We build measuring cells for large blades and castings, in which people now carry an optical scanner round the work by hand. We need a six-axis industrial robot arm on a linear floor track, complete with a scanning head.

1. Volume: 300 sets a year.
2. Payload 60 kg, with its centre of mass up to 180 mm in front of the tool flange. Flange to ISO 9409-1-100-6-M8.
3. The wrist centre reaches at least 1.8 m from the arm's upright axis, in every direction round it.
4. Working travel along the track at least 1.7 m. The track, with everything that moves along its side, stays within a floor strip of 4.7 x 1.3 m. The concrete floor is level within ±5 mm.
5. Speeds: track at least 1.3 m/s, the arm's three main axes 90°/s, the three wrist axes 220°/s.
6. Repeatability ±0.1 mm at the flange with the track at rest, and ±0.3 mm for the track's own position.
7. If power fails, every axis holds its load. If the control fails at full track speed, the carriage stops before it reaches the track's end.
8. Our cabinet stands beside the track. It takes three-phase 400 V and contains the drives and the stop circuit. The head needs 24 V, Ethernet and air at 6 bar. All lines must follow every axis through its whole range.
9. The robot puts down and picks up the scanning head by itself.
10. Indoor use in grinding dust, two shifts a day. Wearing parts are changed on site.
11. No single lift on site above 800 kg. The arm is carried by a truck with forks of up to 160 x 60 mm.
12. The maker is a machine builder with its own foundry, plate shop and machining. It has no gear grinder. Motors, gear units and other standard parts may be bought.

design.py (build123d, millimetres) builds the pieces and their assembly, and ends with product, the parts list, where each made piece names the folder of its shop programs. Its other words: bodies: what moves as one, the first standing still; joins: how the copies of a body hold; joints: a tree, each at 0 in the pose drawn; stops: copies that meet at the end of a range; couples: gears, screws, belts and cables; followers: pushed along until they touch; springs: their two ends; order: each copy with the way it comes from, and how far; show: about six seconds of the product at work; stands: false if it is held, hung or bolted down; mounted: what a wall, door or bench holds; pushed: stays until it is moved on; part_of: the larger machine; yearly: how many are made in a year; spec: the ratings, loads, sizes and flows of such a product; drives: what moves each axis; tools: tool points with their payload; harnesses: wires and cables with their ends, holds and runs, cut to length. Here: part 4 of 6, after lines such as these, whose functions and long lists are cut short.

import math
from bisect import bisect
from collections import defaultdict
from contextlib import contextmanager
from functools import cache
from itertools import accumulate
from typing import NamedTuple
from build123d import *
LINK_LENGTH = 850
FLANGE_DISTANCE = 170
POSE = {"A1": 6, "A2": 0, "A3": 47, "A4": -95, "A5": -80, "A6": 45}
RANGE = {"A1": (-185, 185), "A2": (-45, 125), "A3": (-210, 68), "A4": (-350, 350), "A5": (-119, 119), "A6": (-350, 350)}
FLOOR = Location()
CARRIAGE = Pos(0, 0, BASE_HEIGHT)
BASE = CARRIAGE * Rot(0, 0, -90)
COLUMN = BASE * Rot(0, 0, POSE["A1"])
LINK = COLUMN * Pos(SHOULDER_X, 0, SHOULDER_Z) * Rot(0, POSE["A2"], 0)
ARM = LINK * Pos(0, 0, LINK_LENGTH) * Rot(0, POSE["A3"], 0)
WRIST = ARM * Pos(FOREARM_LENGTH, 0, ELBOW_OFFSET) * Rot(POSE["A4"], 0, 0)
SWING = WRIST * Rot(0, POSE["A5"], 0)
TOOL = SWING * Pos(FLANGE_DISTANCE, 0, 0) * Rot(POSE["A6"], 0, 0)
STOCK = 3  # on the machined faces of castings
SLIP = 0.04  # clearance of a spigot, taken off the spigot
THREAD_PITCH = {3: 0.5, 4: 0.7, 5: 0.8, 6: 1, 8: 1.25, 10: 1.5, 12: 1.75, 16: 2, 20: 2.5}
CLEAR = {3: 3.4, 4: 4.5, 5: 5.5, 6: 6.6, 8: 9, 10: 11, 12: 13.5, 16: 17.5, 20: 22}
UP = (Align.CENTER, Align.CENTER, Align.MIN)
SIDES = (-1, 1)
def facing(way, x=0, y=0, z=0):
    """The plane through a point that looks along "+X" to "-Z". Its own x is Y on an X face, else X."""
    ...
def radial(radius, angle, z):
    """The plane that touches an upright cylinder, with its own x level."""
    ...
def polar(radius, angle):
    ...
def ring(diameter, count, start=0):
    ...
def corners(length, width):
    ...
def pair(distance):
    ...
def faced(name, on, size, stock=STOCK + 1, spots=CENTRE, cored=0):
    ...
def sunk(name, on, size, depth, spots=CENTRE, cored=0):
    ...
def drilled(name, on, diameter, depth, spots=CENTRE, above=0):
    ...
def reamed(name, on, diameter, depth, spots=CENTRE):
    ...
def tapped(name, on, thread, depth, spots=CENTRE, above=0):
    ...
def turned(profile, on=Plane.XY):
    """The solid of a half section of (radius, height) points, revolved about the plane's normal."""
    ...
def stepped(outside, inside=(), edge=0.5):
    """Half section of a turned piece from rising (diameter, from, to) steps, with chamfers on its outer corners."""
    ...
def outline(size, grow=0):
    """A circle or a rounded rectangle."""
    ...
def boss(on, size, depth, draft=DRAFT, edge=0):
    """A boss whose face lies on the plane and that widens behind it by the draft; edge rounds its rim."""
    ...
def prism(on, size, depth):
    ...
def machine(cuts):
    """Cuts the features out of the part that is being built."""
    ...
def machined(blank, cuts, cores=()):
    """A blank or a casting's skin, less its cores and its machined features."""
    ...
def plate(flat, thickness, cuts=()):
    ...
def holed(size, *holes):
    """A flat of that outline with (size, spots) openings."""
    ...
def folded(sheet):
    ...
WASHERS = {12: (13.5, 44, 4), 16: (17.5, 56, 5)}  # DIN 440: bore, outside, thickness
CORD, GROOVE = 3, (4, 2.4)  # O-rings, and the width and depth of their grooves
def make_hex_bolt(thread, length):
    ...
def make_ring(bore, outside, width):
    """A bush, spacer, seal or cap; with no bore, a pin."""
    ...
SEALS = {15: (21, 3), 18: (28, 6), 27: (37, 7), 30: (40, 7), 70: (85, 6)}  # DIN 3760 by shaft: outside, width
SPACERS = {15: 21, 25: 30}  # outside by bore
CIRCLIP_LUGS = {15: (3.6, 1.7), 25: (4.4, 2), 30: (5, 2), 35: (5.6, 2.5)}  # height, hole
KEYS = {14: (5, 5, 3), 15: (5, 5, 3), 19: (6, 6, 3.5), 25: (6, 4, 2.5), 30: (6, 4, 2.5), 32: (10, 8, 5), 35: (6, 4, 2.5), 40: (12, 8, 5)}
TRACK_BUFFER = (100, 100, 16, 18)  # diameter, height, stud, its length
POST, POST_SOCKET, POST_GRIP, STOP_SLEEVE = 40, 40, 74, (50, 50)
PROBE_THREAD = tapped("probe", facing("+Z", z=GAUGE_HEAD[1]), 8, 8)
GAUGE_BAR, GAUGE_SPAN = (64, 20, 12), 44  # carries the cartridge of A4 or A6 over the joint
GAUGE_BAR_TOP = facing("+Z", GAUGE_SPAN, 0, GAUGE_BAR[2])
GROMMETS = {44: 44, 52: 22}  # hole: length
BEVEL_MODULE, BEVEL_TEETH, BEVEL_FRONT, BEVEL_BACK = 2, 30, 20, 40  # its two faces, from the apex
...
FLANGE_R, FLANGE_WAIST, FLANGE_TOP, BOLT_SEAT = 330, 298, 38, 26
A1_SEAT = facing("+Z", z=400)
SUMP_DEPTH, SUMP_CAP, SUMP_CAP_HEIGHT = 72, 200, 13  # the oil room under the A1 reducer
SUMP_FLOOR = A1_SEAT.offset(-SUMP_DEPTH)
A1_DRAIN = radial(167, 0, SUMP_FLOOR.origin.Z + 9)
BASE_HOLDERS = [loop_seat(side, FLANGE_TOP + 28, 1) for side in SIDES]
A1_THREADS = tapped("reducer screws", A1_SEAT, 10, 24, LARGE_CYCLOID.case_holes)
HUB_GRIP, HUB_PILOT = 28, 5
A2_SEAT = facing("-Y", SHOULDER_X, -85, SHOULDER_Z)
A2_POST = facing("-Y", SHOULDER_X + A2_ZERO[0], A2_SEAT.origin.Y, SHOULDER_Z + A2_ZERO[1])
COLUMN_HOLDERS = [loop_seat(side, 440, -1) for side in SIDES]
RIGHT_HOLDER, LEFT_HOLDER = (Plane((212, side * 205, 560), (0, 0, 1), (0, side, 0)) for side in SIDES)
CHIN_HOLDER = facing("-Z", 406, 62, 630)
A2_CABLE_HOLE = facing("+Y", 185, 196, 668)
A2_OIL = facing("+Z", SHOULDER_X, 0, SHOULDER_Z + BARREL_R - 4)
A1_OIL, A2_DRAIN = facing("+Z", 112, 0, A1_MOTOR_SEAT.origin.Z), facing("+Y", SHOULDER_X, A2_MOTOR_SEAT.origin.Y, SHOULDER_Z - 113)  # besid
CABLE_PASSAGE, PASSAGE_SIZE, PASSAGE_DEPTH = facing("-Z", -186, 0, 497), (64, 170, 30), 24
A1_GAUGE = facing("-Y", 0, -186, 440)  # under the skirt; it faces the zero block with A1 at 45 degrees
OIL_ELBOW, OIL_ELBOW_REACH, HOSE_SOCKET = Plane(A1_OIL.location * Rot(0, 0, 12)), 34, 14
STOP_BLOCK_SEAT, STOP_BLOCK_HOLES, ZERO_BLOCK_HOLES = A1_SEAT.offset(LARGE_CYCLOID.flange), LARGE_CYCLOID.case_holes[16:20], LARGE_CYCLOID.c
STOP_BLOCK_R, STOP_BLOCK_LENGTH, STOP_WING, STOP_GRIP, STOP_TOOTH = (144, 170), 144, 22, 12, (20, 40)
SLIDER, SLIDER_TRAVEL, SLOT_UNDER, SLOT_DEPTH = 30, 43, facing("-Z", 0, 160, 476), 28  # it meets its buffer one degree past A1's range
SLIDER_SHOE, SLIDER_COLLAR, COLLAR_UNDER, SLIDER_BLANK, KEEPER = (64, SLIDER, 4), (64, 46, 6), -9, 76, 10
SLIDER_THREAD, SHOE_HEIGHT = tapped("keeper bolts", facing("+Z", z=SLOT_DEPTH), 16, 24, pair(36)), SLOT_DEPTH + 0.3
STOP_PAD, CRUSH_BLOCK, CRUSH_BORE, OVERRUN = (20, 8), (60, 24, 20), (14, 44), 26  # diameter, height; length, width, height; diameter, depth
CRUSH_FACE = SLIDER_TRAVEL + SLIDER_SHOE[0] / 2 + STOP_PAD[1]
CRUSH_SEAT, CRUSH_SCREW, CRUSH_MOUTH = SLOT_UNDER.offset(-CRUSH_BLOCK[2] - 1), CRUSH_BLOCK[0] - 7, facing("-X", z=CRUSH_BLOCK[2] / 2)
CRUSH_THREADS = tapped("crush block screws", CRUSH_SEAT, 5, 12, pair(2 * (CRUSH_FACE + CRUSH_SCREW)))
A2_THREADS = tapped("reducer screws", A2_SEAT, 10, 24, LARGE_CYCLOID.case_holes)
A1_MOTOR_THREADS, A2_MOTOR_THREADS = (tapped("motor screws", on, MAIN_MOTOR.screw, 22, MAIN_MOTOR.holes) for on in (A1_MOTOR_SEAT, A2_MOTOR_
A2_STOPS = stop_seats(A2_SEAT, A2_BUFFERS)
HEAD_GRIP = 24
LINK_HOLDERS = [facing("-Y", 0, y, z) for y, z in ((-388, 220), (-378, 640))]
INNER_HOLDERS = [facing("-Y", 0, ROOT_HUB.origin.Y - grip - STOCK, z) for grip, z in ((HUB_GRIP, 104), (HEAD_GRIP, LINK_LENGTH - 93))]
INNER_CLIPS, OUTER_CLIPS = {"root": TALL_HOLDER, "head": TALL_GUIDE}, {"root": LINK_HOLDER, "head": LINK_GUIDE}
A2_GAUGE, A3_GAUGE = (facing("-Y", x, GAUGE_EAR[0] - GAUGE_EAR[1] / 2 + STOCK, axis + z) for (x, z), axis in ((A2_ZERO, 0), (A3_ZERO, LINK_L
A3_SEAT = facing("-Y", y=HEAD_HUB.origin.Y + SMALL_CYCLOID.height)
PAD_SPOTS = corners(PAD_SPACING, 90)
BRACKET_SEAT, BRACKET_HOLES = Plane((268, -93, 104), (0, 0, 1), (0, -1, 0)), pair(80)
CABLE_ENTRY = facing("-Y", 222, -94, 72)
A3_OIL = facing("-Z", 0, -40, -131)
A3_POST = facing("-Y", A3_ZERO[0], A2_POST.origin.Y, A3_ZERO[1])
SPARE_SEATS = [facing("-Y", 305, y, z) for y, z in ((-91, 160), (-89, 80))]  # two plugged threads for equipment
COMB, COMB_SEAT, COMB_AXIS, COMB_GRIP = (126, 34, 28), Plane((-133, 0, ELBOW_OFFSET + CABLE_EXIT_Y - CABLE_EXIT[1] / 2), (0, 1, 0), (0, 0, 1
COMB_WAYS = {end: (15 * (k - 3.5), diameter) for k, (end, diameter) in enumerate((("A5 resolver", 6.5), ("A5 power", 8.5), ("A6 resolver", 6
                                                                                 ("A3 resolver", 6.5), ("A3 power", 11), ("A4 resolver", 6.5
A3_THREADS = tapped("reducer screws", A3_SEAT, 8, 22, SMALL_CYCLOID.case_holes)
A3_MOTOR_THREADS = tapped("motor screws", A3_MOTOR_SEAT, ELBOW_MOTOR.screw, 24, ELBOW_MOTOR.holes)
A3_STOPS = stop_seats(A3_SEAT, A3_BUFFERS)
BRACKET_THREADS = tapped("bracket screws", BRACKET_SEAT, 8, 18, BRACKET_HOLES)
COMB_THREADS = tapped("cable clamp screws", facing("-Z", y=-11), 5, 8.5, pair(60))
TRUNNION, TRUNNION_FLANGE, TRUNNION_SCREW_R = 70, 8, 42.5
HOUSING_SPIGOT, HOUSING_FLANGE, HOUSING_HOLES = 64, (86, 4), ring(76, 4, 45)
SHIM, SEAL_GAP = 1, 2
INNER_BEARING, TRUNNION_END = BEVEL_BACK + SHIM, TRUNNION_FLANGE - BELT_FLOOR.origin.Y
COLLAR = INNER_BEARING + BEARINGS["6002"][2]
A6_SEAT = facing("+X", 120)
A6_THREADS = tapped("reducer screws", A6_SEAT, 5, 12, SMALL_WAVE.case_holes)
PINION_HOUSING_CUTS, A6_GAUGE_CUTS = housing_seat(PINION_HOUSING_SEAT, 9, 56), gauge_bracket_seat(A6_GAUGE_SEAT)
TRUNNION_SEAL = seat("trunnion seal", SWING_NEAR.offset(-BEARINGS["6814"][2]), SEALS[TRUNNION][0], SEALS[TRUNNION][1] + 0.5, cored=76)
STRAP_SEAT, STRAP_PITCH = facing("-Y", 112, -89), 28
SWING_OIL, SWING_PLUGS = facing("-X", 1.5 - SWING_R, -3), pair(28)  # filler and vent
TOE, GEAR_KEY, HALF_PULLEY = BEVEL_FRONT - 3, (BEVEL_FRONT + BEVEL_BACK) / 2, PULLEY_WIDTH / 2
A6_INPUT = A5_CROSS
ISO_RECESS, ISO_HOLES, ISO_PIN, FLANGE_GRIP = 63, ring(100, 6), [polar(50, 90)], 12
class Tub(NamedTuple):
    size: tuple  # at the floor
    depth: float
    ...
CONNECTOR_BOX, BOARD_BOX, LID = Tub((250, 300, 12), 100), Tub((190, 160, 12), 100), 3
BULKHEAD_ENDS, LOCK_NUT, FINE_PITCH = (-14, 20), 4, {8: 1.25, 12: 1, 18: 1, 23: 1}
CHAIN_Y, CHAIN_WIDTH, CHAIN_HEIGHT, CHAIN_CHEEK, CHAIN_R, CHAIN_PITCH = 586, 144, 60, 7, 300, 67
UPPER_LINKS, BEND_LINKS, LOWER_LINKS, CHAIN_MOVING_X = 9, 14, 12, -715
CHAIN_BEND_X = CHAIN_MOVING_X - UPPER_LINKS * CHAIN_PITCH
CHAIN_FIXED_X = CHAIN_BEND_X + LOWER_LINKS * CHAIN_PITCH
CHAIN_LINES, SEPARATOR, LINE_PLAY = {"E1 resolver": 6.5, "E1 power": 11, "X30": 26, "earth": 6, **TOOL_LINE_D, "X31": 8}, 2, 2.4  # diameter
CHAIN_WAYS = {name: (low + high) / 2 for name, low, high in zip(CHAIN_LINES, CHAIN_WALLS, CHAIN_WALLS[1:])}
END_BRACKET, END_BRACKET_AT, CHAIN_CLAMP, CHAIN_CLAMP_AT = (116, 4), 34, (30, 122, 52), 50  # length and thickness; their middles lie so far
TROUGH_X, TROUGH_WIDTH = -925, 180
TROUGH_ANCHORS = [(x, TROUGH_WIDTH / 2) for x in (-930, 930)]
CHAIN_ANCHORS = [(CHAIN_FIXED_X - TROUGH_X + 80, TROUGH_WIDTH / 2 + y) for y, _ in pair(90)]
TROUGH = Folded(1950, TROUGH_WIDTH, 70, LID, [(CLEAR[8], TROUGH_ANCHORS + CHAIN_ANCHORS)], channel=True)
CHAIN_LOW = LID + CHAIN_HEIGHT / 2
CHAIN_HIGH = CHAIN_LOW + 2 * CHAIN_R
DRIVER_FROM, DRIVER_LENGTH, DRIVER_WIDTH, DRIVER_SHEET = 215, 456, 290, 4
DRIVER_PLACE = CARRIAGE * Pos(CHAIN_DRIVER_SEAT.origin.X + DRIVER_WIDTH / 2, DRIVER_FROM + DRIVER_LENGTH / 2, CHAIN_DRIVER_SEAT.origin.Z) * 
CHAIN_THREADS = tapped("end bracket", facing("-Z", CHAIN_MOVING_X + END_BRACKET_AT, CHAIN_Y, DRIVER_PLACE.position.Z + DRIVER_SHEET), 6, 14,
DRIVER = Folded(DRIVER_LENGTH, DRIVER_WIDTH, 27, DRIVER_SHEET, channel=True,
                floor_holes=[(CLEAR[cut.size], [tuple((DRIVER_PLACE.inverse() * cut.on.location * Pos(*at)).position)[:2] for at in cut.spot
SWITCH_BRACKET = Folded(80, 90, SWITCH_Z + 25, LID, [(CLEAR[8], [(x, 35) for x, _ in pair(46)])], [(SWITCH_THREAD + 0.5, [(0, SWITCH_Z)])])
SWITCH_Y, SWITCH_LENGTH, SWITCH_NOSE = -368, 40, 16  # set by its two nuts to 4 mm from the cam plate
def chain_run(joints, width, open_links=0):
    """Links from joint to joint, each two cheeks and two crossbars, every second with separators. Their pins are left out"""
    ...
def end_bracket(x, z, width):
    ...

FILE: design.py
def make_energy_chain_upper_run():
    bend = [Vector(CHAIN_BEND_X - out, CHAIN_Y, CHAIN_LOW + CHAIN_R + up) for out, up in (polar(CHAIN_R, 180 * k / BEND_LINKS - 90) for k in range(BEND_LINKS))]
    feet = CHAIN_HIGH - CHAIN_HEIGHT / 2 - CHAIN_THREADS.on.origin.Z
    with BuildPart() as chain:
        add(chain_run(bend + [Vector(x, CHAIN_Y, CHAIN_HIGH) for x in range(CHAIN_BEND_X, CHAIN_MOVING_X + 1, CHAIN_PITCH)], CHAIN_WIDTH, 3))
        add([end_bracket(CHAIN_MOVING_X, CHAIN_HIGH, CHAIN_WIDTH - 1), *(prism(Plane(CHAIN_THREADS.on.location * Pos(*at)), 20, feet) for at in CHAIN_THREADS.spots)])
        machine([CHAIN_THREADS])
    return chain.part


def make_chain_clamp():
    """Its two halves, their lining and their screws are drawn as one"""
    with BuildPart() as clamp:
        Box(*CHAIN_CLAMP)
        machine([drilled("line", facing("+X", CHAIN_CLAMP[0] / 2, CHAIN_WAYS[name]), d + 0.4, CHAIN_CLAMP[0]) for name, d in CHAIN_LINES.items()])
    return clamp.part


def make_chain_trough():
    return folded(TROUGH)


def make_chain_driver():
    return folded(DRIVER)


def make_switch_bracket():
    return folded(SWITCH_BRACKET)


def make_lock_nut(thread, wall=3, height=LOCK_NUT):
    with BuildSketch() as hexagon:
        RegularPolygon(thread / 2 + wall, 6, major_radius=False)
        Circle(thread / 2, mode=Mode.SUBTRACT)
    return plate(hexagon.face(), height)


def make_earth_stud():
    """Its terminal's nut and lock washer are left out"""
    with BuildPart() as stud:
        add([make_hex_bolt(8, -BULKHEAD_ENDS[0]), prism(facing("+Z", z=BULKHEAD_ENDS[1]), 8, BULKHEAD_ENDS[1])])
    return stud.part


def make_overtravel_switch():
    return machined(turned(stepped([(SWITCH_THREAD, -SWITCH_LENGTH, SWITCH_NOSE)])), [])


# ---------------------------------------------------------------- Dress pack on the forearm
ELBOW_BRACKET, BRACKET_SHIFT, BRACKET_GRIP = (140, 20, 124), -12, 115
ELBOW_HOLDERS = [facing("+Y", -32, ELBOW_BRACKET[1] / 2, 80), facing("-Y", -14, -ELBOW_BRACKET[1] / 2, 106)]  # for the arm's and the tool's conduit
ELBOW_BRACKET_CUTS = [faced("screw seats", facing("+Z", z=BRACKET_GRIP), 15, ELBOW_BRACKET[2] - BRACKET_GRIP, BRACKET_HOLES)]
ELBOW_BRACKET_DRILLING = [drilled("screw holes", facing("-Z"), CLEAR[8], BRACKET_GRIP, BRACKET_HOLES), *(ARM_HOLDER.threads(on) for on in ELBOW_HOLDERS)]


def make_elbow_bracket():
    with BuildPart() as bracket:
        with Locations((BRACKET_SHIFT, 0)):
            Box(*ELBOW_BRACKET, align=UP)
        machine(ELBOW_BRACKET_CUTS + ELBOW_BRACKET_DRILLING)
    return bracket.part


EQUIPMENT_PLATE, EQUIPMENT_THICKNESS, EQUIPMENT_AT = (480, 228, 10), 8, (30, 43)
EQUIPMENT_TOP = facing("+Z", z=EQUIPMENT_THICKNESS)
HOOD, HOOD_AT, HOOD_FLANGE, HOOD_LIP = Tub((340, 194, 30), 120), (0, 43), 12, 6
# The lines come in low along one wall, roll in a U across the whole width of the hood, and leave it high in the conduit along the other
HOOD_INLET, HOOD_OUTLET, HOOD_FRONT = 124, -20, facing("+X", HOOD.size[0] / 2 + 6)
HOOD_HOLES = corners(240, HOOD.rim[1] + HOOD_FLANGE)
HOOD_CUTS = [HOOD.rim_cut(HOOD_FLANGE), drilled("screw holes", HOOD.mouth, CLEAR[5], HOOD_LIP + 0.5, HOOD_HOLES),
             *(sunk(name, HOOD_FRONT, (width, 2 * size.height + width, width / 2 - 1), 36, [(HOOD_AT[1] - y, HOOD.depth)])  # open to the rim, so that the hood lifts off over the lines
               for name, width, size, y in (("conduit notch", 58, OUTLET, HOOD_OUTLET), ("cable notch", 26, LINE_HOLDER, HOOD_INLET)))]
HOOD_THREADS = tapped("hood screws", Plane(EQUIPMENT_TOP.location * Pos(*HOOD_AT)), 5, EQUIPMENT_THICKNESS, HOOD_HOLES)
OUTLET_GUIDE, HOOD_HOLDER = (Plane((x, y, EQUIPMENT_THICKNESS), (0, 1, 0), (0, 0, 1)) for x, y in ((210, HOOD_OUTLET), (20, HOOD_INLET)))
STALK_SEAT = facing("+Y", 30, EQUIPMENT_AT[1] + EQUIPMENT_PLATE[1] / 2, EQUIPMENT_THICKNESS / 2)
STALK_FOOT, STALK_LAP = 9, 18
STALK_THREADS = tapped("target stalk", facing("-Z", STALK_SEAT.origin.X, STALK_SEAT.origin.Y - STALK_LAP), 5, EQUIPMENT_THICKNESS, pair(32))
# The conduit's end is clamped to a slider. A spring round the conduit, seated on the outlet guide, draws it back when the wrist has pulled it out
RETRACTOR, RETRACTOR_STROKE, RETRACTOR_BORE = facing("+Z", -56, HOOD_OUTLET, EQUIPMENT_THICKNESS), 150, 35
SHOE, RAIL_END = (48, 36, 20), 16
RETRACTOR_THREADS = tapped("retractor screws", RETRACTOR, 5, EQUIPMENT_THICKNESS, [(x + RETRACTOR_STROKE / 2, 0) for x, _ in pair(RETRACTOR_STROKE + SHOE[0] + RAIL_END)])
SPRING_SEAT = facing("+X", RETRACTOR.origin.X + HOLDER_WIDTH / 2, HOOD_OUTLET, EQUIPMENT_THICKNESS + OUTLET.height)
SPRING_WIRE, SPRING_OUTSIDE, SPRING_COILS, SPRING_FREE = 3.5, 50, 15, 280  # 45 N at rest, 200 N pulled right out
SPRING_FITTED = OUTLET_GUIDE.origin.X - HOLDER_WIDTH / 2 - SPRING_SEAT.origin.X
EQUIPMENT_DRILLING = [HOOD_THREADS, OUTLET.threads(OUTLET_GUIDE, EQUIPMENT_THICKNESS), LINE_HOLDER.threads(HOOD_HOLDER, EQUIPMENT_THICKNESS), STALK_THREADS, RETRACTOR_THREADS]


def tee_bar(start, length, play=0):
    with BuildPart() as bar:
        with BuildSketch(Plane.YZ.offset(start)):
            Rectangle(10 + play, 8, align=(Align.CENTER, Align.MIN))
            with Locations((0, 9)):
                Rectangle(20 + play, 6 + play)
        extrude(amount=length)
    return bar.part


def make_retractor_rail():
    with BuildPart() as rail:
        add(tee_bar(-SHOE[0] / 2, RETRACTOR_STROKE + SHOE[0]))
        with Locations(*RETRACTOR_THREADS.spots):
            Box(RAIL_END, 28, RAIL_END + 1, align=UP)
        machine([drilled("screw holes", facing("-Z"), CLEAR[5], RAIL_END + 1, RETRACTOR_THREADS.spots)])
    return rail.part


def make_retractor_slider():
    with BuildPart() as slider:
        with BuildSketch(Plane.YZ), Locations((0, OUTLET.height)):
            Rectangle(RETRACTOR_BORE - 5, OUTLET.height - SHOE[2], align=(Align.CENTER, Align.MAX))
            Circle(SPRING_OUTSIDE / 2 + 1)
            Circle(RETRACTOR_BORE / 2, mode=Mode.SUBTRACT)
        extrude(amount=HOLDER_WIDTH / 2, both=True)
        with Locations((0, 0, 1)):
            Box(*SHOE, align=UP)
        add(tee_bar(-SHOE[0], 2 * SHOE[0], 2 * RUNNING), mode=Mode.SUBTRACT)
    return slider.part


def make_retractor_spring():
    return make_ring(SPRING_OUTSIDE - 2 * SPRING_WIRE, SPRING_OUTSIDE, SPRING_FITTED)


def equipment_plate_flat():
    x, y = EQUIPMENT_AT
    return holed(EQUIPMENT_PLATE, (CLEAR[8], [(u - x, v - y) for u, v in PAD_SPOTS])).translate((x, y, 0))


def make_equipment_plate():
    return plate(equipment_plate_flat(), EQUIPMENT_THICKNESS, EQUIPMENT_DRILLING)


def hood_skin():
    with BuildPart() as skin:
        add(HOOD.skin(22))
        add(boss(facing("-Z", z=HOOD.depth - HOOD_LIP), (270, HOOD.rim[1] + 2 * HOOD_FLANGE, 8), HOOD_LIP + STOCK))
    return skin.part


def hood_room():
    return HOOD.room(16, posts=False)


def make_equipment_hood():
    return machined(hood_skin(), HOOD_CUTS, [hood_room()])


STALK_LENGTH = 135


def make_target_stalk():
    foot = facing("+Y", y=EQUIPMENT_THICKNESS / 2 + STALK_FOOT)
    with BuildPart() as stalk:
        add([turned(stepped([(22, 0.5, 85), (16, 85, STALK_LENGTH)])), prism(foot, (50, 60, 6), STALK_FOOT)])
        with Locations((0, 0, 103)):
            Sphere(22)
        machine([drilled("foot", foot, CLEAR[5], STALK_FOOT, [(x, STALK_LAP) for x, _ in STALK_THREADS.spots])])
    return stalk.part


def make_tracker_target():
    with BuildPart() as target:
        add(boss(facing("+Z", z=56), (60, 50, 10), 56, 0, 6))
        add(turned([(0, -14), (17, 0), (0, 0)], facing("+X", 30, 0, 28)), mode=Mode.SUBTRACT)
    return target.part


# ---------------------------------------------------------------- Scanning head: z runs out of the flange
# A rotary feed-through lets A6 turn under the valve module and its conduit, which a strap ties to the swing housing
UNION, CHANGER, MOUNT = 106, 40, 74  # lengths
UNION_CORE, UNION_GRIP, STRAP = 125, 18, 3
CHANGER_HOLES, MOUNT_HOLES, SCANNER_HOLES = ring(144, 6, 30), ring(70, 4, 45), corners(84, 108)
CHANGER_THREADS = tapped("changer screws", facing("+Z", z=UNION), 8, 15, CHANGER_HOLES)
MODULE_SEAT, MODULE_FOOT_Y = facing("+Y", 0, 82, 57), 84
MODULE_THREADS = tapped("module screws", MODULE_SEAT, 6, 12, pair(56))
STATOR_THREADS = tapped("strap screws", radial(-STRAP_SEAT.origin.Y, 180 - POSE["A6"], 18), 6, 14, pair(STRAP_PITCH))
MOUNT_THREADS = tapped("changer screws", facing("-Z"), 8, 20, MOUNT_HOLES)
CHANGER_SOCKET = facing("+Y", -30, 92, CHANGER + 16)
# Air to lock and to release the changer goes by hose from one valve into the stator, and from the rotor to the changer; supply and data go the same way by cable,
# and cross the changer by the spring contacts of two blocks on its rim. All that turns stays under the valve module's overhang
AIR_PORT, ELBOW_HEIGHT, ELBOW_REACH = (6, 4), 12, 20  # thread and its length
ELBOW_MOUTH = facing("+X", ELBOW_REACH, 0, ELBOW_HEIGHT)


def rim_seat(radius, angle, z, way):
    """A seat on a rim, whose x points round it one way (1) or the other (-1)."""
    return Plane(radial(radius, angle, z).location * Rot(0, 0, 90 - 90 * way))


STATOR_PORTS = [rim_seat(79, 90 - 90 * side, 68, side) for side in SIDES]
ROTOR_PORTS = [rim_seat(84, 90 - 90 * side, UNION - 9, -side) for side in SIDES]
CHANGER_PORTS = [rim_seat(91, 90 - 150 * side, 12, side) for side in SIDES]
STATOR_LEAD, ROTOR_LEAD = radial(92, 8, 46), Plane(radial(93, 16, UNION - 9).location * facing("+X", 8).location)
CONTACT_BLOCK, CONTACT_SEAT = (54, CHANGER, 3), radial(114, 108, CHANGER / 2)
CONTACT_SOCKET = Plane(radial(104, 74, 12).location * facing("-X", 20).location)


def air_ports(seats):
    return [cut for on in seats for cut in (faced("port seat", on, 13), tapped("air port", on, AIR_PORT[0], AIR_PORT[1] + 2))]


def make_air_elbow():
    thread, length = AIR_PORT
    with BuildPart() as elbow:
        add([turned(stepped([(thread, -length, 0), (12, 0, ELBOW_HEIGHT + 7)])), prism(ELBOW_MOUTH, 11, ELBOW_REACH)])
        machine([drilled("way", ELBOW_MOUTH, 4, ELBOW_REACH + 2), drilled("way", facing("-Z", z=-length), 3, length + ELBOW_HEIGHT)])
    return elbow.part


def through_screws(spots, length, grip, turned_over=False):
    on = facing("-Z", z=length - grip) if turned_over else facing("+Z", z=grip)
    return [faced("screw seats", on, 15, length - grip, spots), drilled("screw holes", on, CLEAR[8], grip, spots)]


def make_union_rotor():
    steps = [(ISO_RECESS - SLIP, -5, 0), (UNION_CORE, 0, 16), (UNION_CORE + 8, 16, 28), (UNION_CORE, 28, UNION - 18), (170, UNION - 18, UNION)]
    pin = reamed("locating pin", facing("-Z"), 8 + SLIP, 11, [(x, -y) for x, y in ISO_PIN])
    with BuildPart() as rotor:
        add([turned(stepped(steps, [(40, -5, UNION)])), prism(ROTOR_LEAD, (14, 18, 3), 16)])
        machine([*through_screws(ISO_HOLES, UNION, UNION_GRIP), pin, CHANGER_THREADS, *air_ports(ROTOR_PORTS)])
    return rotor.part


def make_union_stator():
    bore, top = UNION_CORE + RUNNING, UNION - 20
    with BuildPart() as stator:
        add([turned(stepped([(196, 2, 34), (160, 34, top)], edge=1)), prism(MODULE_SEAT, (76, 38, 4), 16), prism(STATOR_LEAD, 14, 14)])
        add(turned(stepped([(bore, 0, 16 - RUNNING), (bore + 8, 16 - RUNNING, 28 + RUNNING), (bore, 28 + RUNNING, top)], edge=0)), mode=Mode.SUBTRACT)
        machine([faced("strap seat", STATOR_THREADS.on, (120, 40, 2), 14), STATOR_THREADS, MODULE_THREADS, *air_ports(STATOR_PORTS)])
    return stator.part


STRAP_SPAN = FLANGE_DISTANCE + STATOR_THREADS.on.origin.Z - STRAP_SEAT.origin.X


def torque_strap_flat():
    return holed((STRAP_SPAN + 18, STRAP_PITCH + 18, 8), (CLEAR[6], corners(STRAP_SPAN, STRAP_PITCH)))


def make_torque_strap():
    return plate(torque_strap_flat(), STRAP)


def make_changer_half(robot_side):
    with BuildPart() as half:
        add(turned(stepped([(184, 0, CHANGER)], [(40, 0, CHANGER)], 2)))
        add(prism(CONTACT_SEAT, CONTACT_BLOCK, 28))
        if robot_side:
            add(prism(CONTACT_SOCKET, 12, 22))
            machine(air_ports(CHANGER_PORTS))
        else:
            add([prism(Plane(CHANGER_SOCKET.location * Pos(0, 3, -12)), (26, 30, 3), 26), prism(CHANGER_SOCKET, 12, 14)])
        machine(through_screws(CHANGER_HOLES, CHANGER, 22) if robot_side else through_screws(MOUNT_HOLES, CHANGER, 22, True))
    return half.part


GLAND_WAY = Vector(*polar(1, 158), 0)
GLAND = Plane(Vector(-44, 88, 46) + GLAND_WAY * 50, z_dir=GLAND_WAY)
MODULE_SOCKET = facing("+X", 60, 100, 46)


def make_valve_module():
    """Its foot stands on the stator; y runs back toward the wrist."""
    with BuildPart() as module:
        add(prism(facing("+Z", 0, MODULE_FOOT_Y, 24), (76, 38, 4), 24))
        add([boss(facing("+Z", 0, 50, 72), (42, 170, 5), 26, 0, 3), boss(facing("+Z", 0, 72, 72), (96, 100, 6), 26, 0, 3), prism(facing("+Z", 0, 89, 46), (96, 66, 6), 26)])
        add(prism(MODULE_SOCKET, 12, 14))
        add([boss(facing("+Z", 0, y, 128), (40, 22, 3), 56, 0, 2) for y in (-20, 8, 36)])  # solenoids
        add(boss(GLAND, 46, 56, 0, 3))
        machine([drilled("screw holes", facing("+Z", 0, MODULE_FOOT_Y, 72), size, depth, MODULE_THREADS.spots) for size, depth in ((11, 60), (CLEAR[6], 72))])
    return module.part


FITTING_LENGTH = 22
FITTING_SEATS = [facing(way, side * 20, y, 108) for way, side in (("-X", -1), ("+X", 1)) for y in (-20, 8, 36)]
FITTING_MOUTHS = [on.offset(FITTING_LENGTH) for on in FITTING_SEATS]
VALVE_OUTLETS = (3, 6)  # the other two valves are spare, and plugged


def make_valve_cover():
    return machined(boss(facing("+Z", z=42), (84, 66, 8), 42, edge=5), [])


def make_air_fitting():
    return machined(turned(stepped([(15, 0, 8), (12, 8, FITTING_LENGTH)], [(0, 0, 8), (4, 8, FITTING_LENGTH)])), [])


SCANNER_MOUNT = stepped([(100, 0, MOUNT - 30), (164, MOUNT - 30, MOUNT)], [(40, 0, MOUNT)], 1)
MOUNT_DRILLING = [MOUNT_THREADS, drilled("scanner screws", facing("+Z", z=MOUNT), CLEAR[6], 30, SCANNER_HOLES)]
SCANNER = (112, 176, 132)
SCANNER_SOCKETS = [facing("+Y", -30, SCANNER[1] / 2 + 16, z) for z in (30, 70, 100)]
SCANNER_THREADS = tapped("scanner screws", facing("-Z"), 6, 12, SCANNER_HOLES)


def make_scanner_mount():
    return machined(turned(SCANNER_MOUNT), MOUNT_DRILLING)


def make_scanner():
    width, height, length = SCANNER
    with BuildPart() as scanner:
        add(boss(facing("+Z", z=length), (width, height, 16), length, 0, 8))
        add([turned(stepped([(24, 0, 22)], [(0, 0, 18), (17, 18, 22)]), facing("+Z", -28, side * 46, length)) for side in SIDES])  # camera and projector
        add([prism(on, 16, 18) for on in SCANNER_SOCKETS])
        add(turned(stepped([(22, 0, 4), (12, 4, 9)]), facing("-X", -width / 2, 10, 100)))  # button
        with BuildSketch(Plane.XY.offset(length - 18)):  # the seam of its front cover
            add(outline((width, height, 16), 1))
            add(outline((width, height, 16), -1), mode=Mode.SUBTRACT)
        extrude(amount=1, mode=Mode.SUBTRACT)
        machine([SCANNER_THREADS])
    return scanner.part


# ---------------------------------------------------------------- Places, bodies, joins and the order of assembly
PLACES, BODIES = defaultdict(list), defaultdict(list, beam=[])
ORDER, JOINS, JOINTS, COUPLES, FLOOR_ANCHORS, SCREWS, SPACER_RINGS = [], [], [], [], {}, {}, {}
BENCHES = [ORDER]
SCREW_LENGTHS = (6, 8, 10, 12, 16, 20, 25, 30, 35, 40, 45, 50, 55, 60, 70, 80, 90, 100, 110, 120, 130)


def spot(place, *point):
    return [round(v, 4) for v in (place * Pos(*point)).position]


def heading(place, way=(0, 0, 1)):
    return [round(v, 7) for v in (place * Pos(*way)).position - place.position]


def placed(piece, body, place):
    PLACES[piece].append(place)
    BODIES[body].append(f"{piece}-{len(PLACES[piece])}")
    return BODIES[body][-1]

def step(names, place, way=(0, 0, 1), travel=300, path=None):
    moves = {"path": [heading(place, move) for move in path]} if path else {"from": heading(place, way), "travel": travel}
    BENCHES[-1].append({"put": list(names), **moves})


def put(piece, body, place, into=None, join="press", **moves):
    """Adds a copy, which comes in along its own z unless moves say otherwise."""
    name = placed(piece, body, place)
    step([name], place, **moves)
    JOINS.extend([name, other, join] for other in ([into] if isinstance(into, str) else into or []))
    return name


@contextmanager
def bench(name, place, **moves):
    """What is put inside is built aside first, and then fitted as one."""
    BENCHES.append([])
    yield
    steps = BENCHES.pop()
    BENCHES[-1].append({"group": name, "steps": steps})
    step(["@" + name], place, **moves)


def screws(body, frame, threads, grip, kind="Cap screw", through=False, sideways=False, length=None, path=None):
    """The longest stock screws that a set of tapped holes takes through that grip; sideways where they are brought in from around the pattern."""
    room = grip - threads.bottom - (0 if through else 1.5 * THREAD_PITCH[threads.size])
    length = length or max(n for n in SCREW_LENGTHS if n <= room + 0.01)
    piece, on = f"{kind} M{threads.size}x{length}", frame * threads.on.location
    SCREWS[piece] = (kind, threads.size, length)
    names = [placed(piece, body, on * Pos(x, y, grip)) for x, y in threads.spots]
    if sideways:
        for name, (x, y) in zip(names, threads.spots):
            step([name], on, path=[(0, 0, length + 2), (2 * x, 2 * y, 0)])
    else:
        step(names, on, travel=length + 5, path=path)
    return names


def end_washer(body, frame, threads, gap, path=None):
    """A washer and bolt in a shaft's end, which draw what sits there against its shoulder."""
    put(f"End washer {threads.size}", body, frame * threads.on.location * Pos(*threads.spots[0], gap), travel=30, path=path)
    screws(body, frame, threads, gap + WASHERS[threads.size][2], "Hex bolt", path=path)


def anchors(frame, thread, spots, grip):
    piece = f"Floor anchor M{thread}x{grip}"
    FLOOR_ANCHORS[piece] = (thread, grip)
    step([placed(piece, "beam", frame * Pos(*at, grip)) for at in spots], frame, travel=grip + 5)


def hinge(name, on, moves, place, way=(0, 0, 1)):
    joint = {"name": name, "type": "hinge", "on": on, "moves": moves, "at": spot(place), "axis": heading(place, way)}
    JOINTS.append(joint | ({"range": [end - POSE[name] for end in RANGE[name]]} if name in RANGE else {}))


def follows(body, on, place, drive, between, way=(0, 0, 1), **how):
    """A wheel, shaft or rotor on a hinge of its own, named like its body."""
    hinge(body, on, body, place, way)
    COUPLES.append({"follows": body, "drive": drive, "between": list(between), **how})


def sense(joint, place):
    """1 where a place's z runs with the joint's axis, -1 where against it."""
    return round(Vector(next(j["axis"] for j in JOINTS if j["name"] == joint)).dot(Vector(heading(place))))


def holder(piece, size, body, frame, on, depth=12, path=None):
    name = put(piece, body, frame * on.location, travel=60, path=path)
    screws(body, frame, size.threads(on, depth), HOLDER_FOOT, length=22 if depth < 12 else None)
    return {"by": name, "at": spot(frame * on.location, 0, 0, size.height), "along": heading(frame * on.location, (0, 1, 0))}


def bearing(number, outer_body, inner_body, place, housing=None, shaft=None, kind="Bearing", **moves):
    rings = placed(f"{kind} {number} outer ring", outer_body, place), placed(f"{kind} {number} inner ring", inner_body, place)
    step(rings, place, **moves)
    JOINS.extend([ring, other, "press"] for ring, other in zip(rings, (housing, shaft)) if other)
    return rings


def key(keyway, shaft, body, place, **moves):
    diameter, z = keyway
    width, height, depth = KEYS[diameter]
    return put(f"Key {width}x{height}", body, place * facing("+X", diameter / 2 - depth, 0, z).location, shaft, **({"travel": 8} | moves))


def circlip(clip, holder, body, place, **moves):
    size, face, way = clip
    put(f"{'Circlip' if size in CIRCLIP_LUGS else 'Snap ring'} {size}", body, place * facing("+Z" if way > 0 else "-Z", z=face).location, holder, "snap", travel=60, **moves)


def seal(shaft, housing, body, place, z):
    """A seal from z upward, which holds back the oil below it."""
    put(f"Shaft seal {shaft}", body, place * facing("-Z", z=z + SEALS[shaft][1]).location, housing, way=(0, 0, -1))


def spacer(bore, length, body, place, z, **moves):
    SPACER_RINGS[f"Spacer {bore}x{length}"] = (bore, SPACERS[bore], length)
    put(f"Spacer {bore}x{length}", body, place * Pos(0, 0, z), **moves)


def cartridge(body, place):
    put("Gauge cartridge", body, place, travel=120)
    put("Gauge plug", body, place * PROBE_THREAD.on.location, travel=120)


def gauge_bracket(body, frame, threads):
    place = frame * threads.on.location
    put("Gauge bracket", body, place)
    screws(body, frame, threads, GAUGE_BAR[2])
    cartridge(body, place * GAUGE_BAR_TOP.location)


MOTORS = {}


def motor(axis, kind, size, body, rotor_body, place, rotor_angle=0):
    parts = placed(f"{kind} motor", body, place), placed(f"{kind} motor rotor", rotor_body, place * Rot(0, 0, rotor_angle))
    step(parts, place)
    MOTORS[axis] = (parts, size, place)
    return parts


def cycloid(axis, kind, unit, place, case_body, hub_body, turns):
    """turns: 1 where the joint moves the hub, -1 where it moves the case."""
    c, ratio = Cycloid(unit), -RING_PINS * turns * sense(axis, place)
    carrier, crank_angle = place * Rot(0, 0, turns * sense(axis, place) * POSE[axis]), ratio * POSE[axis]
    case, hub = placed(f"{kind} reducer case", case_body, place), placed(f"{kind} reducer carrier", hub_body, carrier)
    parts = [case, hub, placed(f"{kind} reducer seal", case_body, place * Pos(0, 0, c.seal))]
    parts += [placed(f"{kind} reducer main bearing", case_body, place * Pos(0, 0, z)) for z in c.bearings]
    cranks = [placed(f"{kind} reducer crank", f"{axis} crank {k}", carrier * Pos(*at) * Rot(0, 0, crank_angle)) for k, at in enumerate(c.cranks, 1)]
    for k, (crank, at) in enumerate(zip(cranks, c.cranks), 1):
        follows(f"{axis} crank {k}", hub_body, carrier * Pos(*at), axis, (crank, f"{axis} input pinion-1"), ratio=ratio, unit=True)
    for letter, throw, z in zip("AB", (c.throw, -c.throw), c.discs):
        disc = carrier * Pos(*polar(throw, crank_angle), z)
        parts.append(placed(f"{kind} reducer disc {letter}", f"{axis} disc {letter}", disc))
        follows(f"{axis} disc {letter}", f"{axis} crank 1", disc * Pos(*c.cranks[0]), f"{axis} crank 1", (parts[-1], cranks[0]), ratio=-1, unit=True)
        JOINTS[-1]["range"] = sorted(-ratio * (end - POSE[axis]) for end in RANGE[axis])
    with bench(f"{axis} reducer", place):
        step(parts + cranks, place)
        put(f"O-ring {case_ring(unit)}", case_body, place * Pos(0, 0, CASE_RING_Z), way=(0, 0, -1), travel=70)
        put(f"O-ring {HUB_RING}", hub_body, place * Pos(0, 0, unit.height - GROOVE[1] / 2), travel=20)
    return cranks[0]


def main_drive(axis, kind, size, body, frame, threads, crank, ratio):
    place = frame * threads.on.location
    with bench(f"{axis} motor", place, travel=600):
        _, rotor = motor(axis, kind, size, body, f"{axis} rotor", place)
        pinion = put(f"{axis} input pinion", f"{axis} rotor", place, rotor, way=(0, 0, -1))
        put("Set screw M8x8", f"{axis} rotor", place * PINION_SET_THREAD.on.location, travel=20)
    screws(body, frame, threads, size.flange)
    follows(f"{axis} rotor", body, place, axis, (pinion, crank), ratio=ratio * sense(axis, place), unit=True)


def wave(axis, place, case_body, hub_body, input_body, turns, keyed_as_hub=False):
    hub = place * Rot(0, 0, turns * sense(axis, place) * POSE[axis])
    parts = [placed(f"{axis} reducer case", case_body, place), placed(f"{axis} reducer hub", hub_body, hub), placed(f"{axis} reducer wave generator", input_body, hub if keyed_as_hub else place)]
    step(parts, place, travel=900)
    return parts


TRAVEL = (TRACK_BUFFER[1] - SECTION - SHELF_END, SECTION - TRACK_BUFFER[1] - DECK[0] / 2)
BRAKING = 300  # from a switch to its buffer: 1150 kg at 1.5 m/s run 75 until the brake is in, and 180 on it. The stop circuit latches
SWITCH_X = [round(end + CAM_SEAT.origin.X + side * (CAM_PLATE[0] / 2 - BRAKING)) for end, side in zip(TRAVEL, SIDES)]
RATIO = {"E1": 10, "A1": 152, "A2": 200, "A3": 153, "A4": 100, "A5": 100, "A6": 80}
JOINTS.append({"name": "E1", "type": "slide", "on": "beam", "moves": "carriage", "at": spot(CARRIAGE, 0, 0, RAIL_Z), "axis": [1, 0, 0], "range": list(TRAVEL)})
hinge("A1", "carriage", "column", COLUMN * Pos(A1_SEAT.origin))
hinge("A2", "column", "link arm", LINK, (0, 1, 0))
hinge("A3", "link arm", "forearm", ARM, (0, 1, 0))
hinge("A4", "forearm", "wrist", WRIST, (1, 0, 0))
hinge("A5", "wrist", "swing", SWING, (0, 1, 0))
hinge("A6", "swing", "tool", TOOL, (1, 0, 0))
HOLDS = {}


def build_beam():
    for x in SWITCH_X:
        bracket = Pos(x, SWITCH_Y + SWITCH_BRACKET.width, 0) * Rot(0, 0, 180)
        put("Switch bracket", "beam", bracket, way=(0, 1, 0))
        anchors(bracket, 8, SWITCH_BRACKET.floor_holes[0][1], LID)
        switch = facing("-Y", x, SWITCH_Y, SWITCH_Z).location
        put("Overtravel switch", "beam", switch)
        for nut in (switch, switch * facing("-Z", z=-LID).location):
            put(f"Lock nut M{SWITCH_THREAD}", "beam", nut, travel=50)
    sections, top = [Pos(end * SECTION / 2, 0, 0) for end in SIDES], Pos(0, 0, FOOT_TOP + WALL_HEIGHT)
    for end, section in zip(SIDES, sections):
        floors = [section * Pos(*at) for at in pair(FOOT_SPACING)]
        step([placed("Floor plate", "beam", floor * Pos(*at)) for floor in floors for at in LEVELLING_THREADS.spots], FLOOR)
        with bench(f"beam section {(3 + end) // 2}", section, way=(end, 0, 0)):  # fillet welds
            feet = [put("Beam foot", "beam", floor * Pos(0, 0, FOOT_LIFT)) for floor in floors]
            walls = [put("Beam wall", "beam", section * facing(way + "Y", 0, side * WALL_Y, BEAM_MIDDLE).location, feet, "weld") for way, side in zip("-+", SIDES)]
            for x in (-SECTION / 2, -HEAVY_PLATE / 2, SECTION / 2 - HEAVY_PLATE):
                rib = put("Beam rib", "beam", section * facing("+X", x, 0, BEAM_MIDDLE).location, walls, "weld", way=(0, 1, 0), travel=450)
            put("Beam top", "beam", section * top, walls, "weld")
            for place in (floor * Pos(*at) for floor in floors for at in LEVELLING_THREADS.spots):
                put("Levelling nut", "beam", place * Pos(0, 0, FOOT_TOP))
                put("Levelling screw", "beam", place * Pos(0, 0, WALL_THICKNESS + LEVELLING_SCREW))
        for at in SPLICE_PINS * (end < 0):
            put("Splice pin", "beam", facing("+X", -SPLICE_PIN[1] / 2, 0, BEAM_MIDDLE).location * Pos(*at), rib)
        for floor in floors:
            anchors(floor, 16, ANCHORS, FOOT_TOP)
    for way, side in zip("-+", SIDES):
        on = facing(way + "Y", 0, side * (WALL_Y + WALL_THICKNESS), BEAM_MIDDLE)
        put("Fishplate", "beam", on.location)
        screws("beam", FLOOR, tapped("walls", on, 12, WALL_THICKNESS + 1, SPLICE_SCREWS), WALL_THICKNESS, "Hex bolt", True)
    for side in SIDES:
        put("Rail", "beam", Pos(0, side * RAIL_Y, RAIL_SEAT) * Rot(0, 0, 90 - side * 90))
    for k in range(RACKS):
        put("Rack", "beam", Pos((k - (RACKS - 1) / 2) * RACK_LENGTH, RACK_TIPS_Y, RAIL_SEAT))
    for section in sections:
        used = [(x, y) for x, y in TOP_THREADS.spots if y != RACK_SCREWS_Y or abs(x + section.position.X) < RACKS * RACK_LENGTH / 2]
        screws("beam", section * top, TOP_THREADS._replace(spots=used), RAIL_HEIGHT, "Hex bolt", True)


def roller(place, pin_piece, pin_place):
    body = f"roller {len(PLACES['Roller tyre']) + 1}"
    rings = placed("Roller inner ring", "carriage", place), placed("Roller tyre", body, place)
    if pin_piece == "Side roller pin":
        with bench(body, pin_place):
            pin = put(pin_piece, "carriage", pin_place)
            step(rings, place, way=(0, 0, -1))
    else:
        pin = put(pin_piece, "carriage", pin_place, "Carriage-1" if pin_piece == "Roller pin" else None)
        step(rings, place, path=[(0, 0, -45), (0, -300 * heading(place, (0, 1, 0))[2], 0)])
    JOINS.append([rings[0], pin, "press"])
    follows(body, "carriage", place, "E1", (rings[1], f"Rail-{1 + (place.position.Y > 0)}"), friction=True)


def build_carriage():
    with bench("carriage", CARRIAGE, way=(1, 0, 0), travel=3000):
        put("Carriage", "carriage", CARRIAGE)
        for pin, throw in ((CARRIAGE * on.location * Pos(x, z), PIN_THROW * (z * on.y_dir.Z < 0)) for on in LEG_FACES for x, z in LEG_PINS):
            roller(pin * Pos(throw, 0, -PIN_SHOULDER - ROLLER_WIDTH), "Eccentric pin" if throw else "Roller pin", pin)
            end_washer("carriage", pin, pin_thread(throw), PIN_GAP)
        for at in LOCK_THREADS.spots:
            put("Set screw M12x20", "carriage", CARRIAGE * LOCK_SEAT.location * Pos(*at, 20), travel=40)
        for place in (CARRIAGE * SIDE_ROLLER_SEAT.location * Pos(*at) for at in SIDE_ROLLERS):
            roller(place * Pos(PIN_THROW, 0), "Side roller pin", place * Pos(0, 0, ROLLER_WIDTH))
            screws("carriage", place * Pos(0, 0, ROLLER_WIDTH), SIDE_PIN_THREAD, SIDE_PIN_HEADS.origin.Z - SIDE_ROLLER_SEAT.origin.Z + ROLLER_WIDTH - SIDE_PIN_LENGTH)
        axle = CARRIAGE * FELT_SEAT.location
        felt = placed("Felt gear", "felt gear", axle * Pos(0, 0, FELT_DROP) * Rot(0, 0, ((PINION_ANGLE - 180) * PINION_TEETH + 180) / FELT_TEETH))
        step([placed("Felt gear axle", "carriage", axle), felt], axle)
    for end, threads in zip(SIDES, WIPER_THREADS):
        for side in SIDES:
            block = CARRIAGE * Plane((end * (APRON_X + WIPER[0] / 2) - side * WIPER[0] / 2, side * WIPER_Y, RAIL_Z), (0, side, 0), (side, 0, 0)).location
            name = put("Wiper block", "carriage", block, way=(1, 0, 0))
            put("Wiper felt", "carriage", block * Pos(0, 0, WIPER[0] if side == end else -FELT), name, "glue", way=(1, 0, 0))
        screws("carriage", CARRIAGE, threads, WIPER[0])
        stop = Plane((end * SECTION, 0, BEAM_MIDDLE), (0, end, 0), (end, 0, 0)).location
        put("End plate", "beam", stop)
        screws("beam", stop * Pos(0, 0, -HEAVY_PLATE), RIB_THREADS, END_PLATE, "Hex bolt", True)
        put("Earth stud", "beam", stop * EARTH_THREAD.on.location, travel=40)
        put("Track buffer", "beam", stop * facing("-Z", *END_THREAD.spots[0]).location)
    put("Cam plate", "carriage", CARRIAGE * CAM_SEAT.location * Pos(0, -CAM_DROP))
    screws("carriage", CARRIAGE, CAM_THREADS, LIGHT_PLATE, "Hex bolt")

    drive = CARRIAGE * DRIVE.location
    meshed = drive * Rot(0, 0, PINION_ANGLE)
    put("Eccentric ring", "carriage", drive * Pos(0, 0, -HEAVY_PLATE - 0.3))
    with bench("track drive", drive):
        housing, output, worm = placed("Gearbox housing", "carriage", drive), placed("Gearbox output", "pinion", meshed), placed("Gearbox input", "E1 rotor", drive)
        glass = placed("Gearbox sight glass", "carriage", drive * facing("-Y", 0, GEARBOX_SHIFT - GEARBOX[1] / 2, 85).location)
        step([housing, output, worm, glass], drive)
        pinion = put("Track pinion", "pinion", meshed * Pos(0, 0, PINION_Z), output, way=(0, 0, -1))
        end_washer("pinion", meshed, OUTPUT_THREAD, 1)
    screws("carriage", CARRIAGE, GEARBOX_THREADS, GEARBOX_FOOT, "Hex bolt")
    _, rotor = motor("E1", "Main", MAIN_MOTOR, "carriage", "E1 rotor", drive * TRACK_MOTOR_SEAT.location)
    JOINS.append([rotor, worm, "press"])
    screws("carriage", drive, GEARBOX_MOTOR_THREADS, MAIN_MOTOR.flange)
    follows("pinion", "carriage", drive, "E1", (pinion, "Rack-1"), ratio=math.degrees(1 / PINION_R))
    follows("felt gear", "carriage", axle * Pos(0, 0, FELT_DROP), "pinion", (felt, pinion), ratio=PINION_TEETH / FELT_TEETH)
    follows("E1 rotor", "carriage", drive * TRACK_MOTOR_SEAT.location, "pinion", (worm, output), ratio=RATIO["E1"], unit=True)

    trough = Pos(TROUGH_X, CHAIN_Y - TROUGH.width / 2, 0)
    put("Chain trough", "beam", trough)
    anchors(trough, 8, TROUGH_ANCHORS, LID)
    put("Chain driver", "carriage", DRIVER_PLACE, way=(1, 0, 0))
    screws("carriage", CARRIAGE, CHAIN_DRIVER_THREADS, DRIVER_SHEET, "Hex bolt")
    chain = [placed("Energy chain lower run", "beam", FLOOR), placed("Energy chain upper run", "carriage", FLOOR)]
    for end, body, x, z in (("fixed", "beam", CHAIN_FIXED_X, CHAIN_LOW), ("moving", "carriage", CHAIN_MOVING_X, CHAIN_HIGH)):
        place = Pos(x + CHAIN_CLAMP_AT, CHAIN_Y, z)
        chain.append(placed("Chain clamp", body, place))
        HOLDS.update({f"{name} {end} end": {"by": chain[-1], "at": spot(place, 0, y, 0), "along": [-1, 0, 0]} for name, y in CHAIN_WAYS.items()})
    step(chain, FLOOR, path=[(0, 0, 80), (0, 300, 0)])
    anchors(trough, 8, CHAIN_ANCHORS, LID + END_BRACKET[1])
    screws("carriage", FLOOR, CHAIN_THREADS, DRIVER_SHEET)


def stop_posts(body, frame, seats, threads):
    for place in (frame * seats.on.location * Pos(*at) for at in seats.spots):
        put("Stop sleeve", body, place, put("Stop post", body, place), "glue")
    screws(body, frame, threads, POST_GRIP)


def grommet(body, mouth, hole, wall):
    put(f"Grommet {hole}", body, mouth * Pos(0, 0, -GROMMETS[hole]), wall, travel=50)


def build_base_and_column():
    put("Base pin", "carriage", BASE * Pos(*BASE_PINS[0], -BASE_PIN_DEPTH), "Carriage-1")
    put("Base diamond pin", "carriage", BASE * facing("-Z", *BASE_PINS[1], BASE_PIN_LENGTH - BASE_PIN_DEPTH).location * Rot(0, 0, 90), "Carriage-1", way=(0, 0, -1))
    put("Base", "carriage", BASE)
    screws("carriage", CARRIAGE, BASE_THREADS, BOLT_SEAT, "Hex bolt")
    for name, on in zip(("base", "dress base"), BASE_HOLDERS):
        HOLDS[name] = holder("Loop holder", LOOP_HOLDER, "carriage", BASE, on)
    put("Sump cap", "carriage", BASE * SUMP_FLOOR.offset(-SUMP_CAP_HEIGHT).location, "Base-1")
    put("Oil plug", "carriage", BASE * A1_DRAIN.location)
    crank = cycloid("A1", "Large", LARGE_CYCLOID, BASE * A1_SEAT.location, "carriage", "column", 1)
    screws("carriage", BASE, A1_THREADS._replace(spots=[at for at in A1_THREADS.spots if at not in STOP_BLOCK_HOLES + ZERO_BLOCK_HOLES]), LARGE_CYCLOID.flange, "Painted screw")
    put("Stop block", "carriage", BASE * STOP_BLOCK_SEAT.location)
    put("Zero block", "carriage", BASE * STOP_BLOCK_SEAT.location * Rot(0, 0, A1_ZERO + 90))
    screws("carriage", BASE, A1_THREADS._replace(spots=STOP_BLOCK_HOLES + ZERO_BLOCK_HOLES), LARGE_CYCLOID.flange + STOP_GRIP)
    for at in LARGE_CYCLOID.pin_holes:  # their holes are finished through block, flange and base, with the screws tight
        put("Block dowel", "carriage", BASE * STOP_BLOCK_SEAT.location * Pos(*at, STOP_WING - BLOCK_DOWEL[1]), "Base-1")
    with bench("column", COLUMN):
        put("Column", "column", COLUMN)
        for k, turn in enumerate((180, 0), 1):
            place = COLUMN * CRUSH_SEAT.location * Rot(0, 0, turn) * Pos(CRUSH_FACE, 0)
            with bench(f"A1 buffer {k}", place):
                put("Stop pad", "column", place * CRUSH_MOUTH.location, put("Crush block", "column", place))
        screws("column", COLUMN, CRUSH_THREADS, CRUSH_BLOCK[2])
        slider = COLUMN * Pos(SLOT_UNDER.origin)
        put("Trailing stop", "trailing stop", slider, way=(0, 0, -1))
        through_well = [(0, 0, 45), (0, -SLOT_UNDER.origin.Y, 0), (0, 0, 700)]
        put("Stop keeper", "trailing stop", slider * SLIDER_THREAD.on.location, path=through_well)
        screws("trailing stop", slider, SLIDER_THREAD, KEEPER, "Hex bolt", path=through_well)
        JOINTS.append({"name": "trailing stop", "type": "slide", "on": "column", "moves": "trailing stop", "at": spot(slider, 0, 0, SLOT_DEPTH / 2), "axis": heading(slider, (1, 0, 0)), "range": [-SLIDER_TRAVEL, SLIDER_TRAVEL]})
        put("Passage grommet", "column", COLUMN * CABLE_PASSAGE.offset(-PASSAGE_DEPTH).location, "Column-1", travel=100)
        for name, on in zip(("plate", "dress plate"), COLUMN_HOLDERS):
            HOLDS[name] = holder("Loop holder", LOOP_HOLDER, "column", COLUMN, on)
    screws("column", COLUMN * A1_SEAT.location, LARGE_CYCLOID.hub_cut, HUB_GRIP)
    put("Oil elbow", "column", COLUMN * OIL_ELBOW.location, path=[(0, 0, 30), (-100, 0, 0), (0, 0, 600)])
    main_drive("A1", "Main", MAIN_MOTOR, "column", COLUMN, A1_MOTOR_THREADS, crank, RATIO["A1"])
    HOLDS["column"] = holder("Arm holder", ARM_HOLDER, "column", COLUMN, RIGHT_HOLDER)
    HOLDS["dress left"] = holder("Dress holder", DRESS_HOLDER, "column", COLUMN, LEFT_HOLDER)
    HOLDS["dress chin"] = holder("Dress holder", DRESS_HOLDER, "column", COLUMN, CHIN_HOLDER)
    crank = cycloid("A2", "Large", LARGE_CYCLOID, COLUMN * A2_SEAT.location, "column", "link arm", 1)
    screws("column", COLUMN, A2_THREADS, LARGE_CYCLOID.flange, "Painted screw")
    main_drive("A2", "Main", MAIN_MOTOR, "column", COLUMN, A2_MOTOR_THREADS, crank, RATIO["A2"])
    stop_posts("column", COLUMN, *A2_STOPS)
    put("Zero post", "column", COLUMN * A2_POST.location, "Column-1")
    for on in (A2_OIL, A2_DRAIN):
        put("Oil plug", "column", COLUMN * on.location)
    grommet("column", COLUMN * A2_CABLE_HOLE.location, 44, "Column-1")
    cartridge("column", COLUMN * A1_GAUGE.location)

def build_link_and_forearm():
    put("Link arm", "link arm", LINK, way=(0, -1, 0))
    screws("link arm", LINK * facing("-Y", y=A2_SEAT.origin.Y).location, LARGE_CYCLOID.hub_cut, HUB_GRIP)
    with bench("forearm", ARM, way=(0, 1, 0)):
        put("Forearm", "forearm", ARM)
        crank = cycloid("A3", "Small", SMALL_CYCLOID, ARM * A3_SEAT.location, "forearm", "link arm", -1)
        screws("forearm", ARM, A3_THREADS, SMALL_CYCLOID.flange, "Painted screw")
        stop_posts("forearm", ARM, *A3_STOPS)
        put("Zero post", "forearm", ARM * A3_POST.location, "Forearm-1")
        grommet("forearm", ARM * CABLE_ENTRY.location, 52, "Forearm-1")
        put("Oil plug", "forearm", ARM * A3_OIL.location)
        for on in SPARE_SEATS:
            put("Thread plug", "forearm", ARM * on.location)
        comb = ARM * COMB_SEAT.location
        clamp = put("Cable clamp", "forearm", comb, way=(0, 1, 0))
        screws("forearm", comb, COMB_THREADS, COMB_GRIP)
        HOLDS.update({f"{end} clamp": {"by": clamp, "at": spot(comb, x, 0, COMB_AXIS), "along": heading(ARM, (-1, 0, 0))} for end, (x, _) in COMB_WAYS.items()})
        bracket = ARM * BRACKET_SEAT.location
        with bench("elbow bracket", bracket):
            put("Elbow bracket", "forearm", bracket)
            for name, on in zip(("elbow", "dress elbow"), ELBOW_HOLDERS):
                HOLDS[name] = holder("Arm holder", ARM_HOLDER, "forearm", bracket, on)
        screws("forearm", ARM, BRACKET_THREADS, BRACKET_GRIP)
    screws("link arm", LINK * Pos(0, 0, LINK_LENGTH) * A3_SEAT.location, SMALL_CYCLOID.hub_cut, HEAD_GRIP)
    main_drive("A3", "Elbow", ELBOW_MOTOR, "forearm", ARM, A3_MOTOR_THREADS, crank, -RATIO["A3"])
    for name, side, inner, outer, gauge in zip(("root", "head"), SIDES, INNER_HOLDERS, LINK_HOLDERS, (A2_GAUGE, A3_GAUGE)):
        kind = "holder" if name == "root" else "guide"
        HOLDS[name] = holder(f"Tall {kind}", INNER_CLIPS[name], "link arm", LINK, inner, path=[(0, 0, 14), (0, side * 80, 0), (0, 0, 300)])
        HOLDS["dress " + name] = holder(f"Link {kind}", OUTER_CLIPS[name], "link arm", LINK, outer)
        cartridge("link arm", LINK * gauge.location)


def along(origin, way, keyway):
    """The place of a shaft or wheel, from its axis and the side of its keyway."""
    return Plane(origin, keyway, way).location


FORWARD, BACKWARD, LEFT, RIGHT, UPWARD = (1, 0, 0), (-1, 0, 0), (0, 1, 0), (0, -1, 0), (0, 0, 1)


TO_APEX = {"way": (0, 0, -1)}


def mitre_gear(piece, shaft, name, body, apex, shim):
    """A gear at the end of its shaft, between a spacer and a circlip."""
    spacer(shaft.keys[0][0], shim, body, apex, BEVEL_BACK, **TO_APEX)
    key(shaft.keys[0], name, body, apex)
    gear = put(piece, body, apex, name, **TO_APEX)
    circlip(shaft.circlips[0], name, body, apex)
    return gear


def geared_shaft(piece, shaft, body, housing, housing_body, apex):
    """A short shaft with its gear, in two bearings and a seal."""
    with bench(body, apex, **TO_APEX):
        name = put(piece, body, apex)
        bearing("6002", housing_body, body, apex * Pos(0, 0, INNER_BEARING), housing, name, "Open bearing", **TO_APEX)
        gear = mitre_gear("Mitre gear 15", shaft, name, body, apex, SHIM)
    seal(18, housing, housing_body, apex, COLLAR + SEAL_GAP)
    bearing("6002", housing_body, body, apex * Pos(0, 0, shaft.outside[2][1]), housing, name)
    circlip(shaft.circlips[1], name, body, apex)
    return name, gear


def pulley_seat(shaft, name, body, place, end=1):
    """Fits the pulley's key, and gives the pulley's place. end: 1 where it goes on from above, -1 from below."""
    key(shaft.keys[1], name, body, place, path=[(0, 0, 6), (0, 150 * end, 0)])
    return place * Pos(0, 0, shaft.keys[1][1] - HALF_PULLEY)


def pulley(shaft, name, body, place, end=1, kind="Pulley"):
    return put(f"{kind} {shaft.keys[1][0]}", body, pulley_seat(shaft, name, body, place, end), name, way=(0, 0, end))


def build_swing():
    put("Swing housing", "swing", SWING)
    apex = SWING * along((0, 0, 0), FORWARD, RIGHT)
    with bench("A6 pinion", apex):
        shaft, gear = geared_shaft("Long cross shaft", A6_INPUT, "A6 input", put("Pinion housing", "swing", apex), "swing", apex)
        key(A6_INPUT.keys[1], shaft, "A6 input", apex)
    screws("swing", SWING, PINION_HOUSING_CUTS[-1], HOUSING_FLANGE[1])
    _, hub, generator = wave("A6", apex * Pos(0, 0, A6_SEAT.origin.X), "swing", "tool", "A6 input", 1)
    JOINS.append([generator, shaft, "press"])
    screws("swing", SWING, A6_THREADS, SMALL_WAVE.flange)
    follows("A6 input", "swing", apex, "A6", (generator, hub), ratio=-RATIO["A6"], unit=True)
    seal(TRUNNION, "Swing housing-1", "swing", SWING * TRUNNION_SEAL.on.location, TRUNNION_SEAL.bottom)
    bearing("6814", "swing", "wrist", SWING * TRUNNION_SEAL.on.location, "Swing housing-1")
    for at in SWING_PLUGS:
        put("Oil plug", "swing", SWING * SWING_OIL.location * Pos(*at))
    gauge_bracket("swing", SWING, A6_GAUGE_CUTS[-1])
    return gear
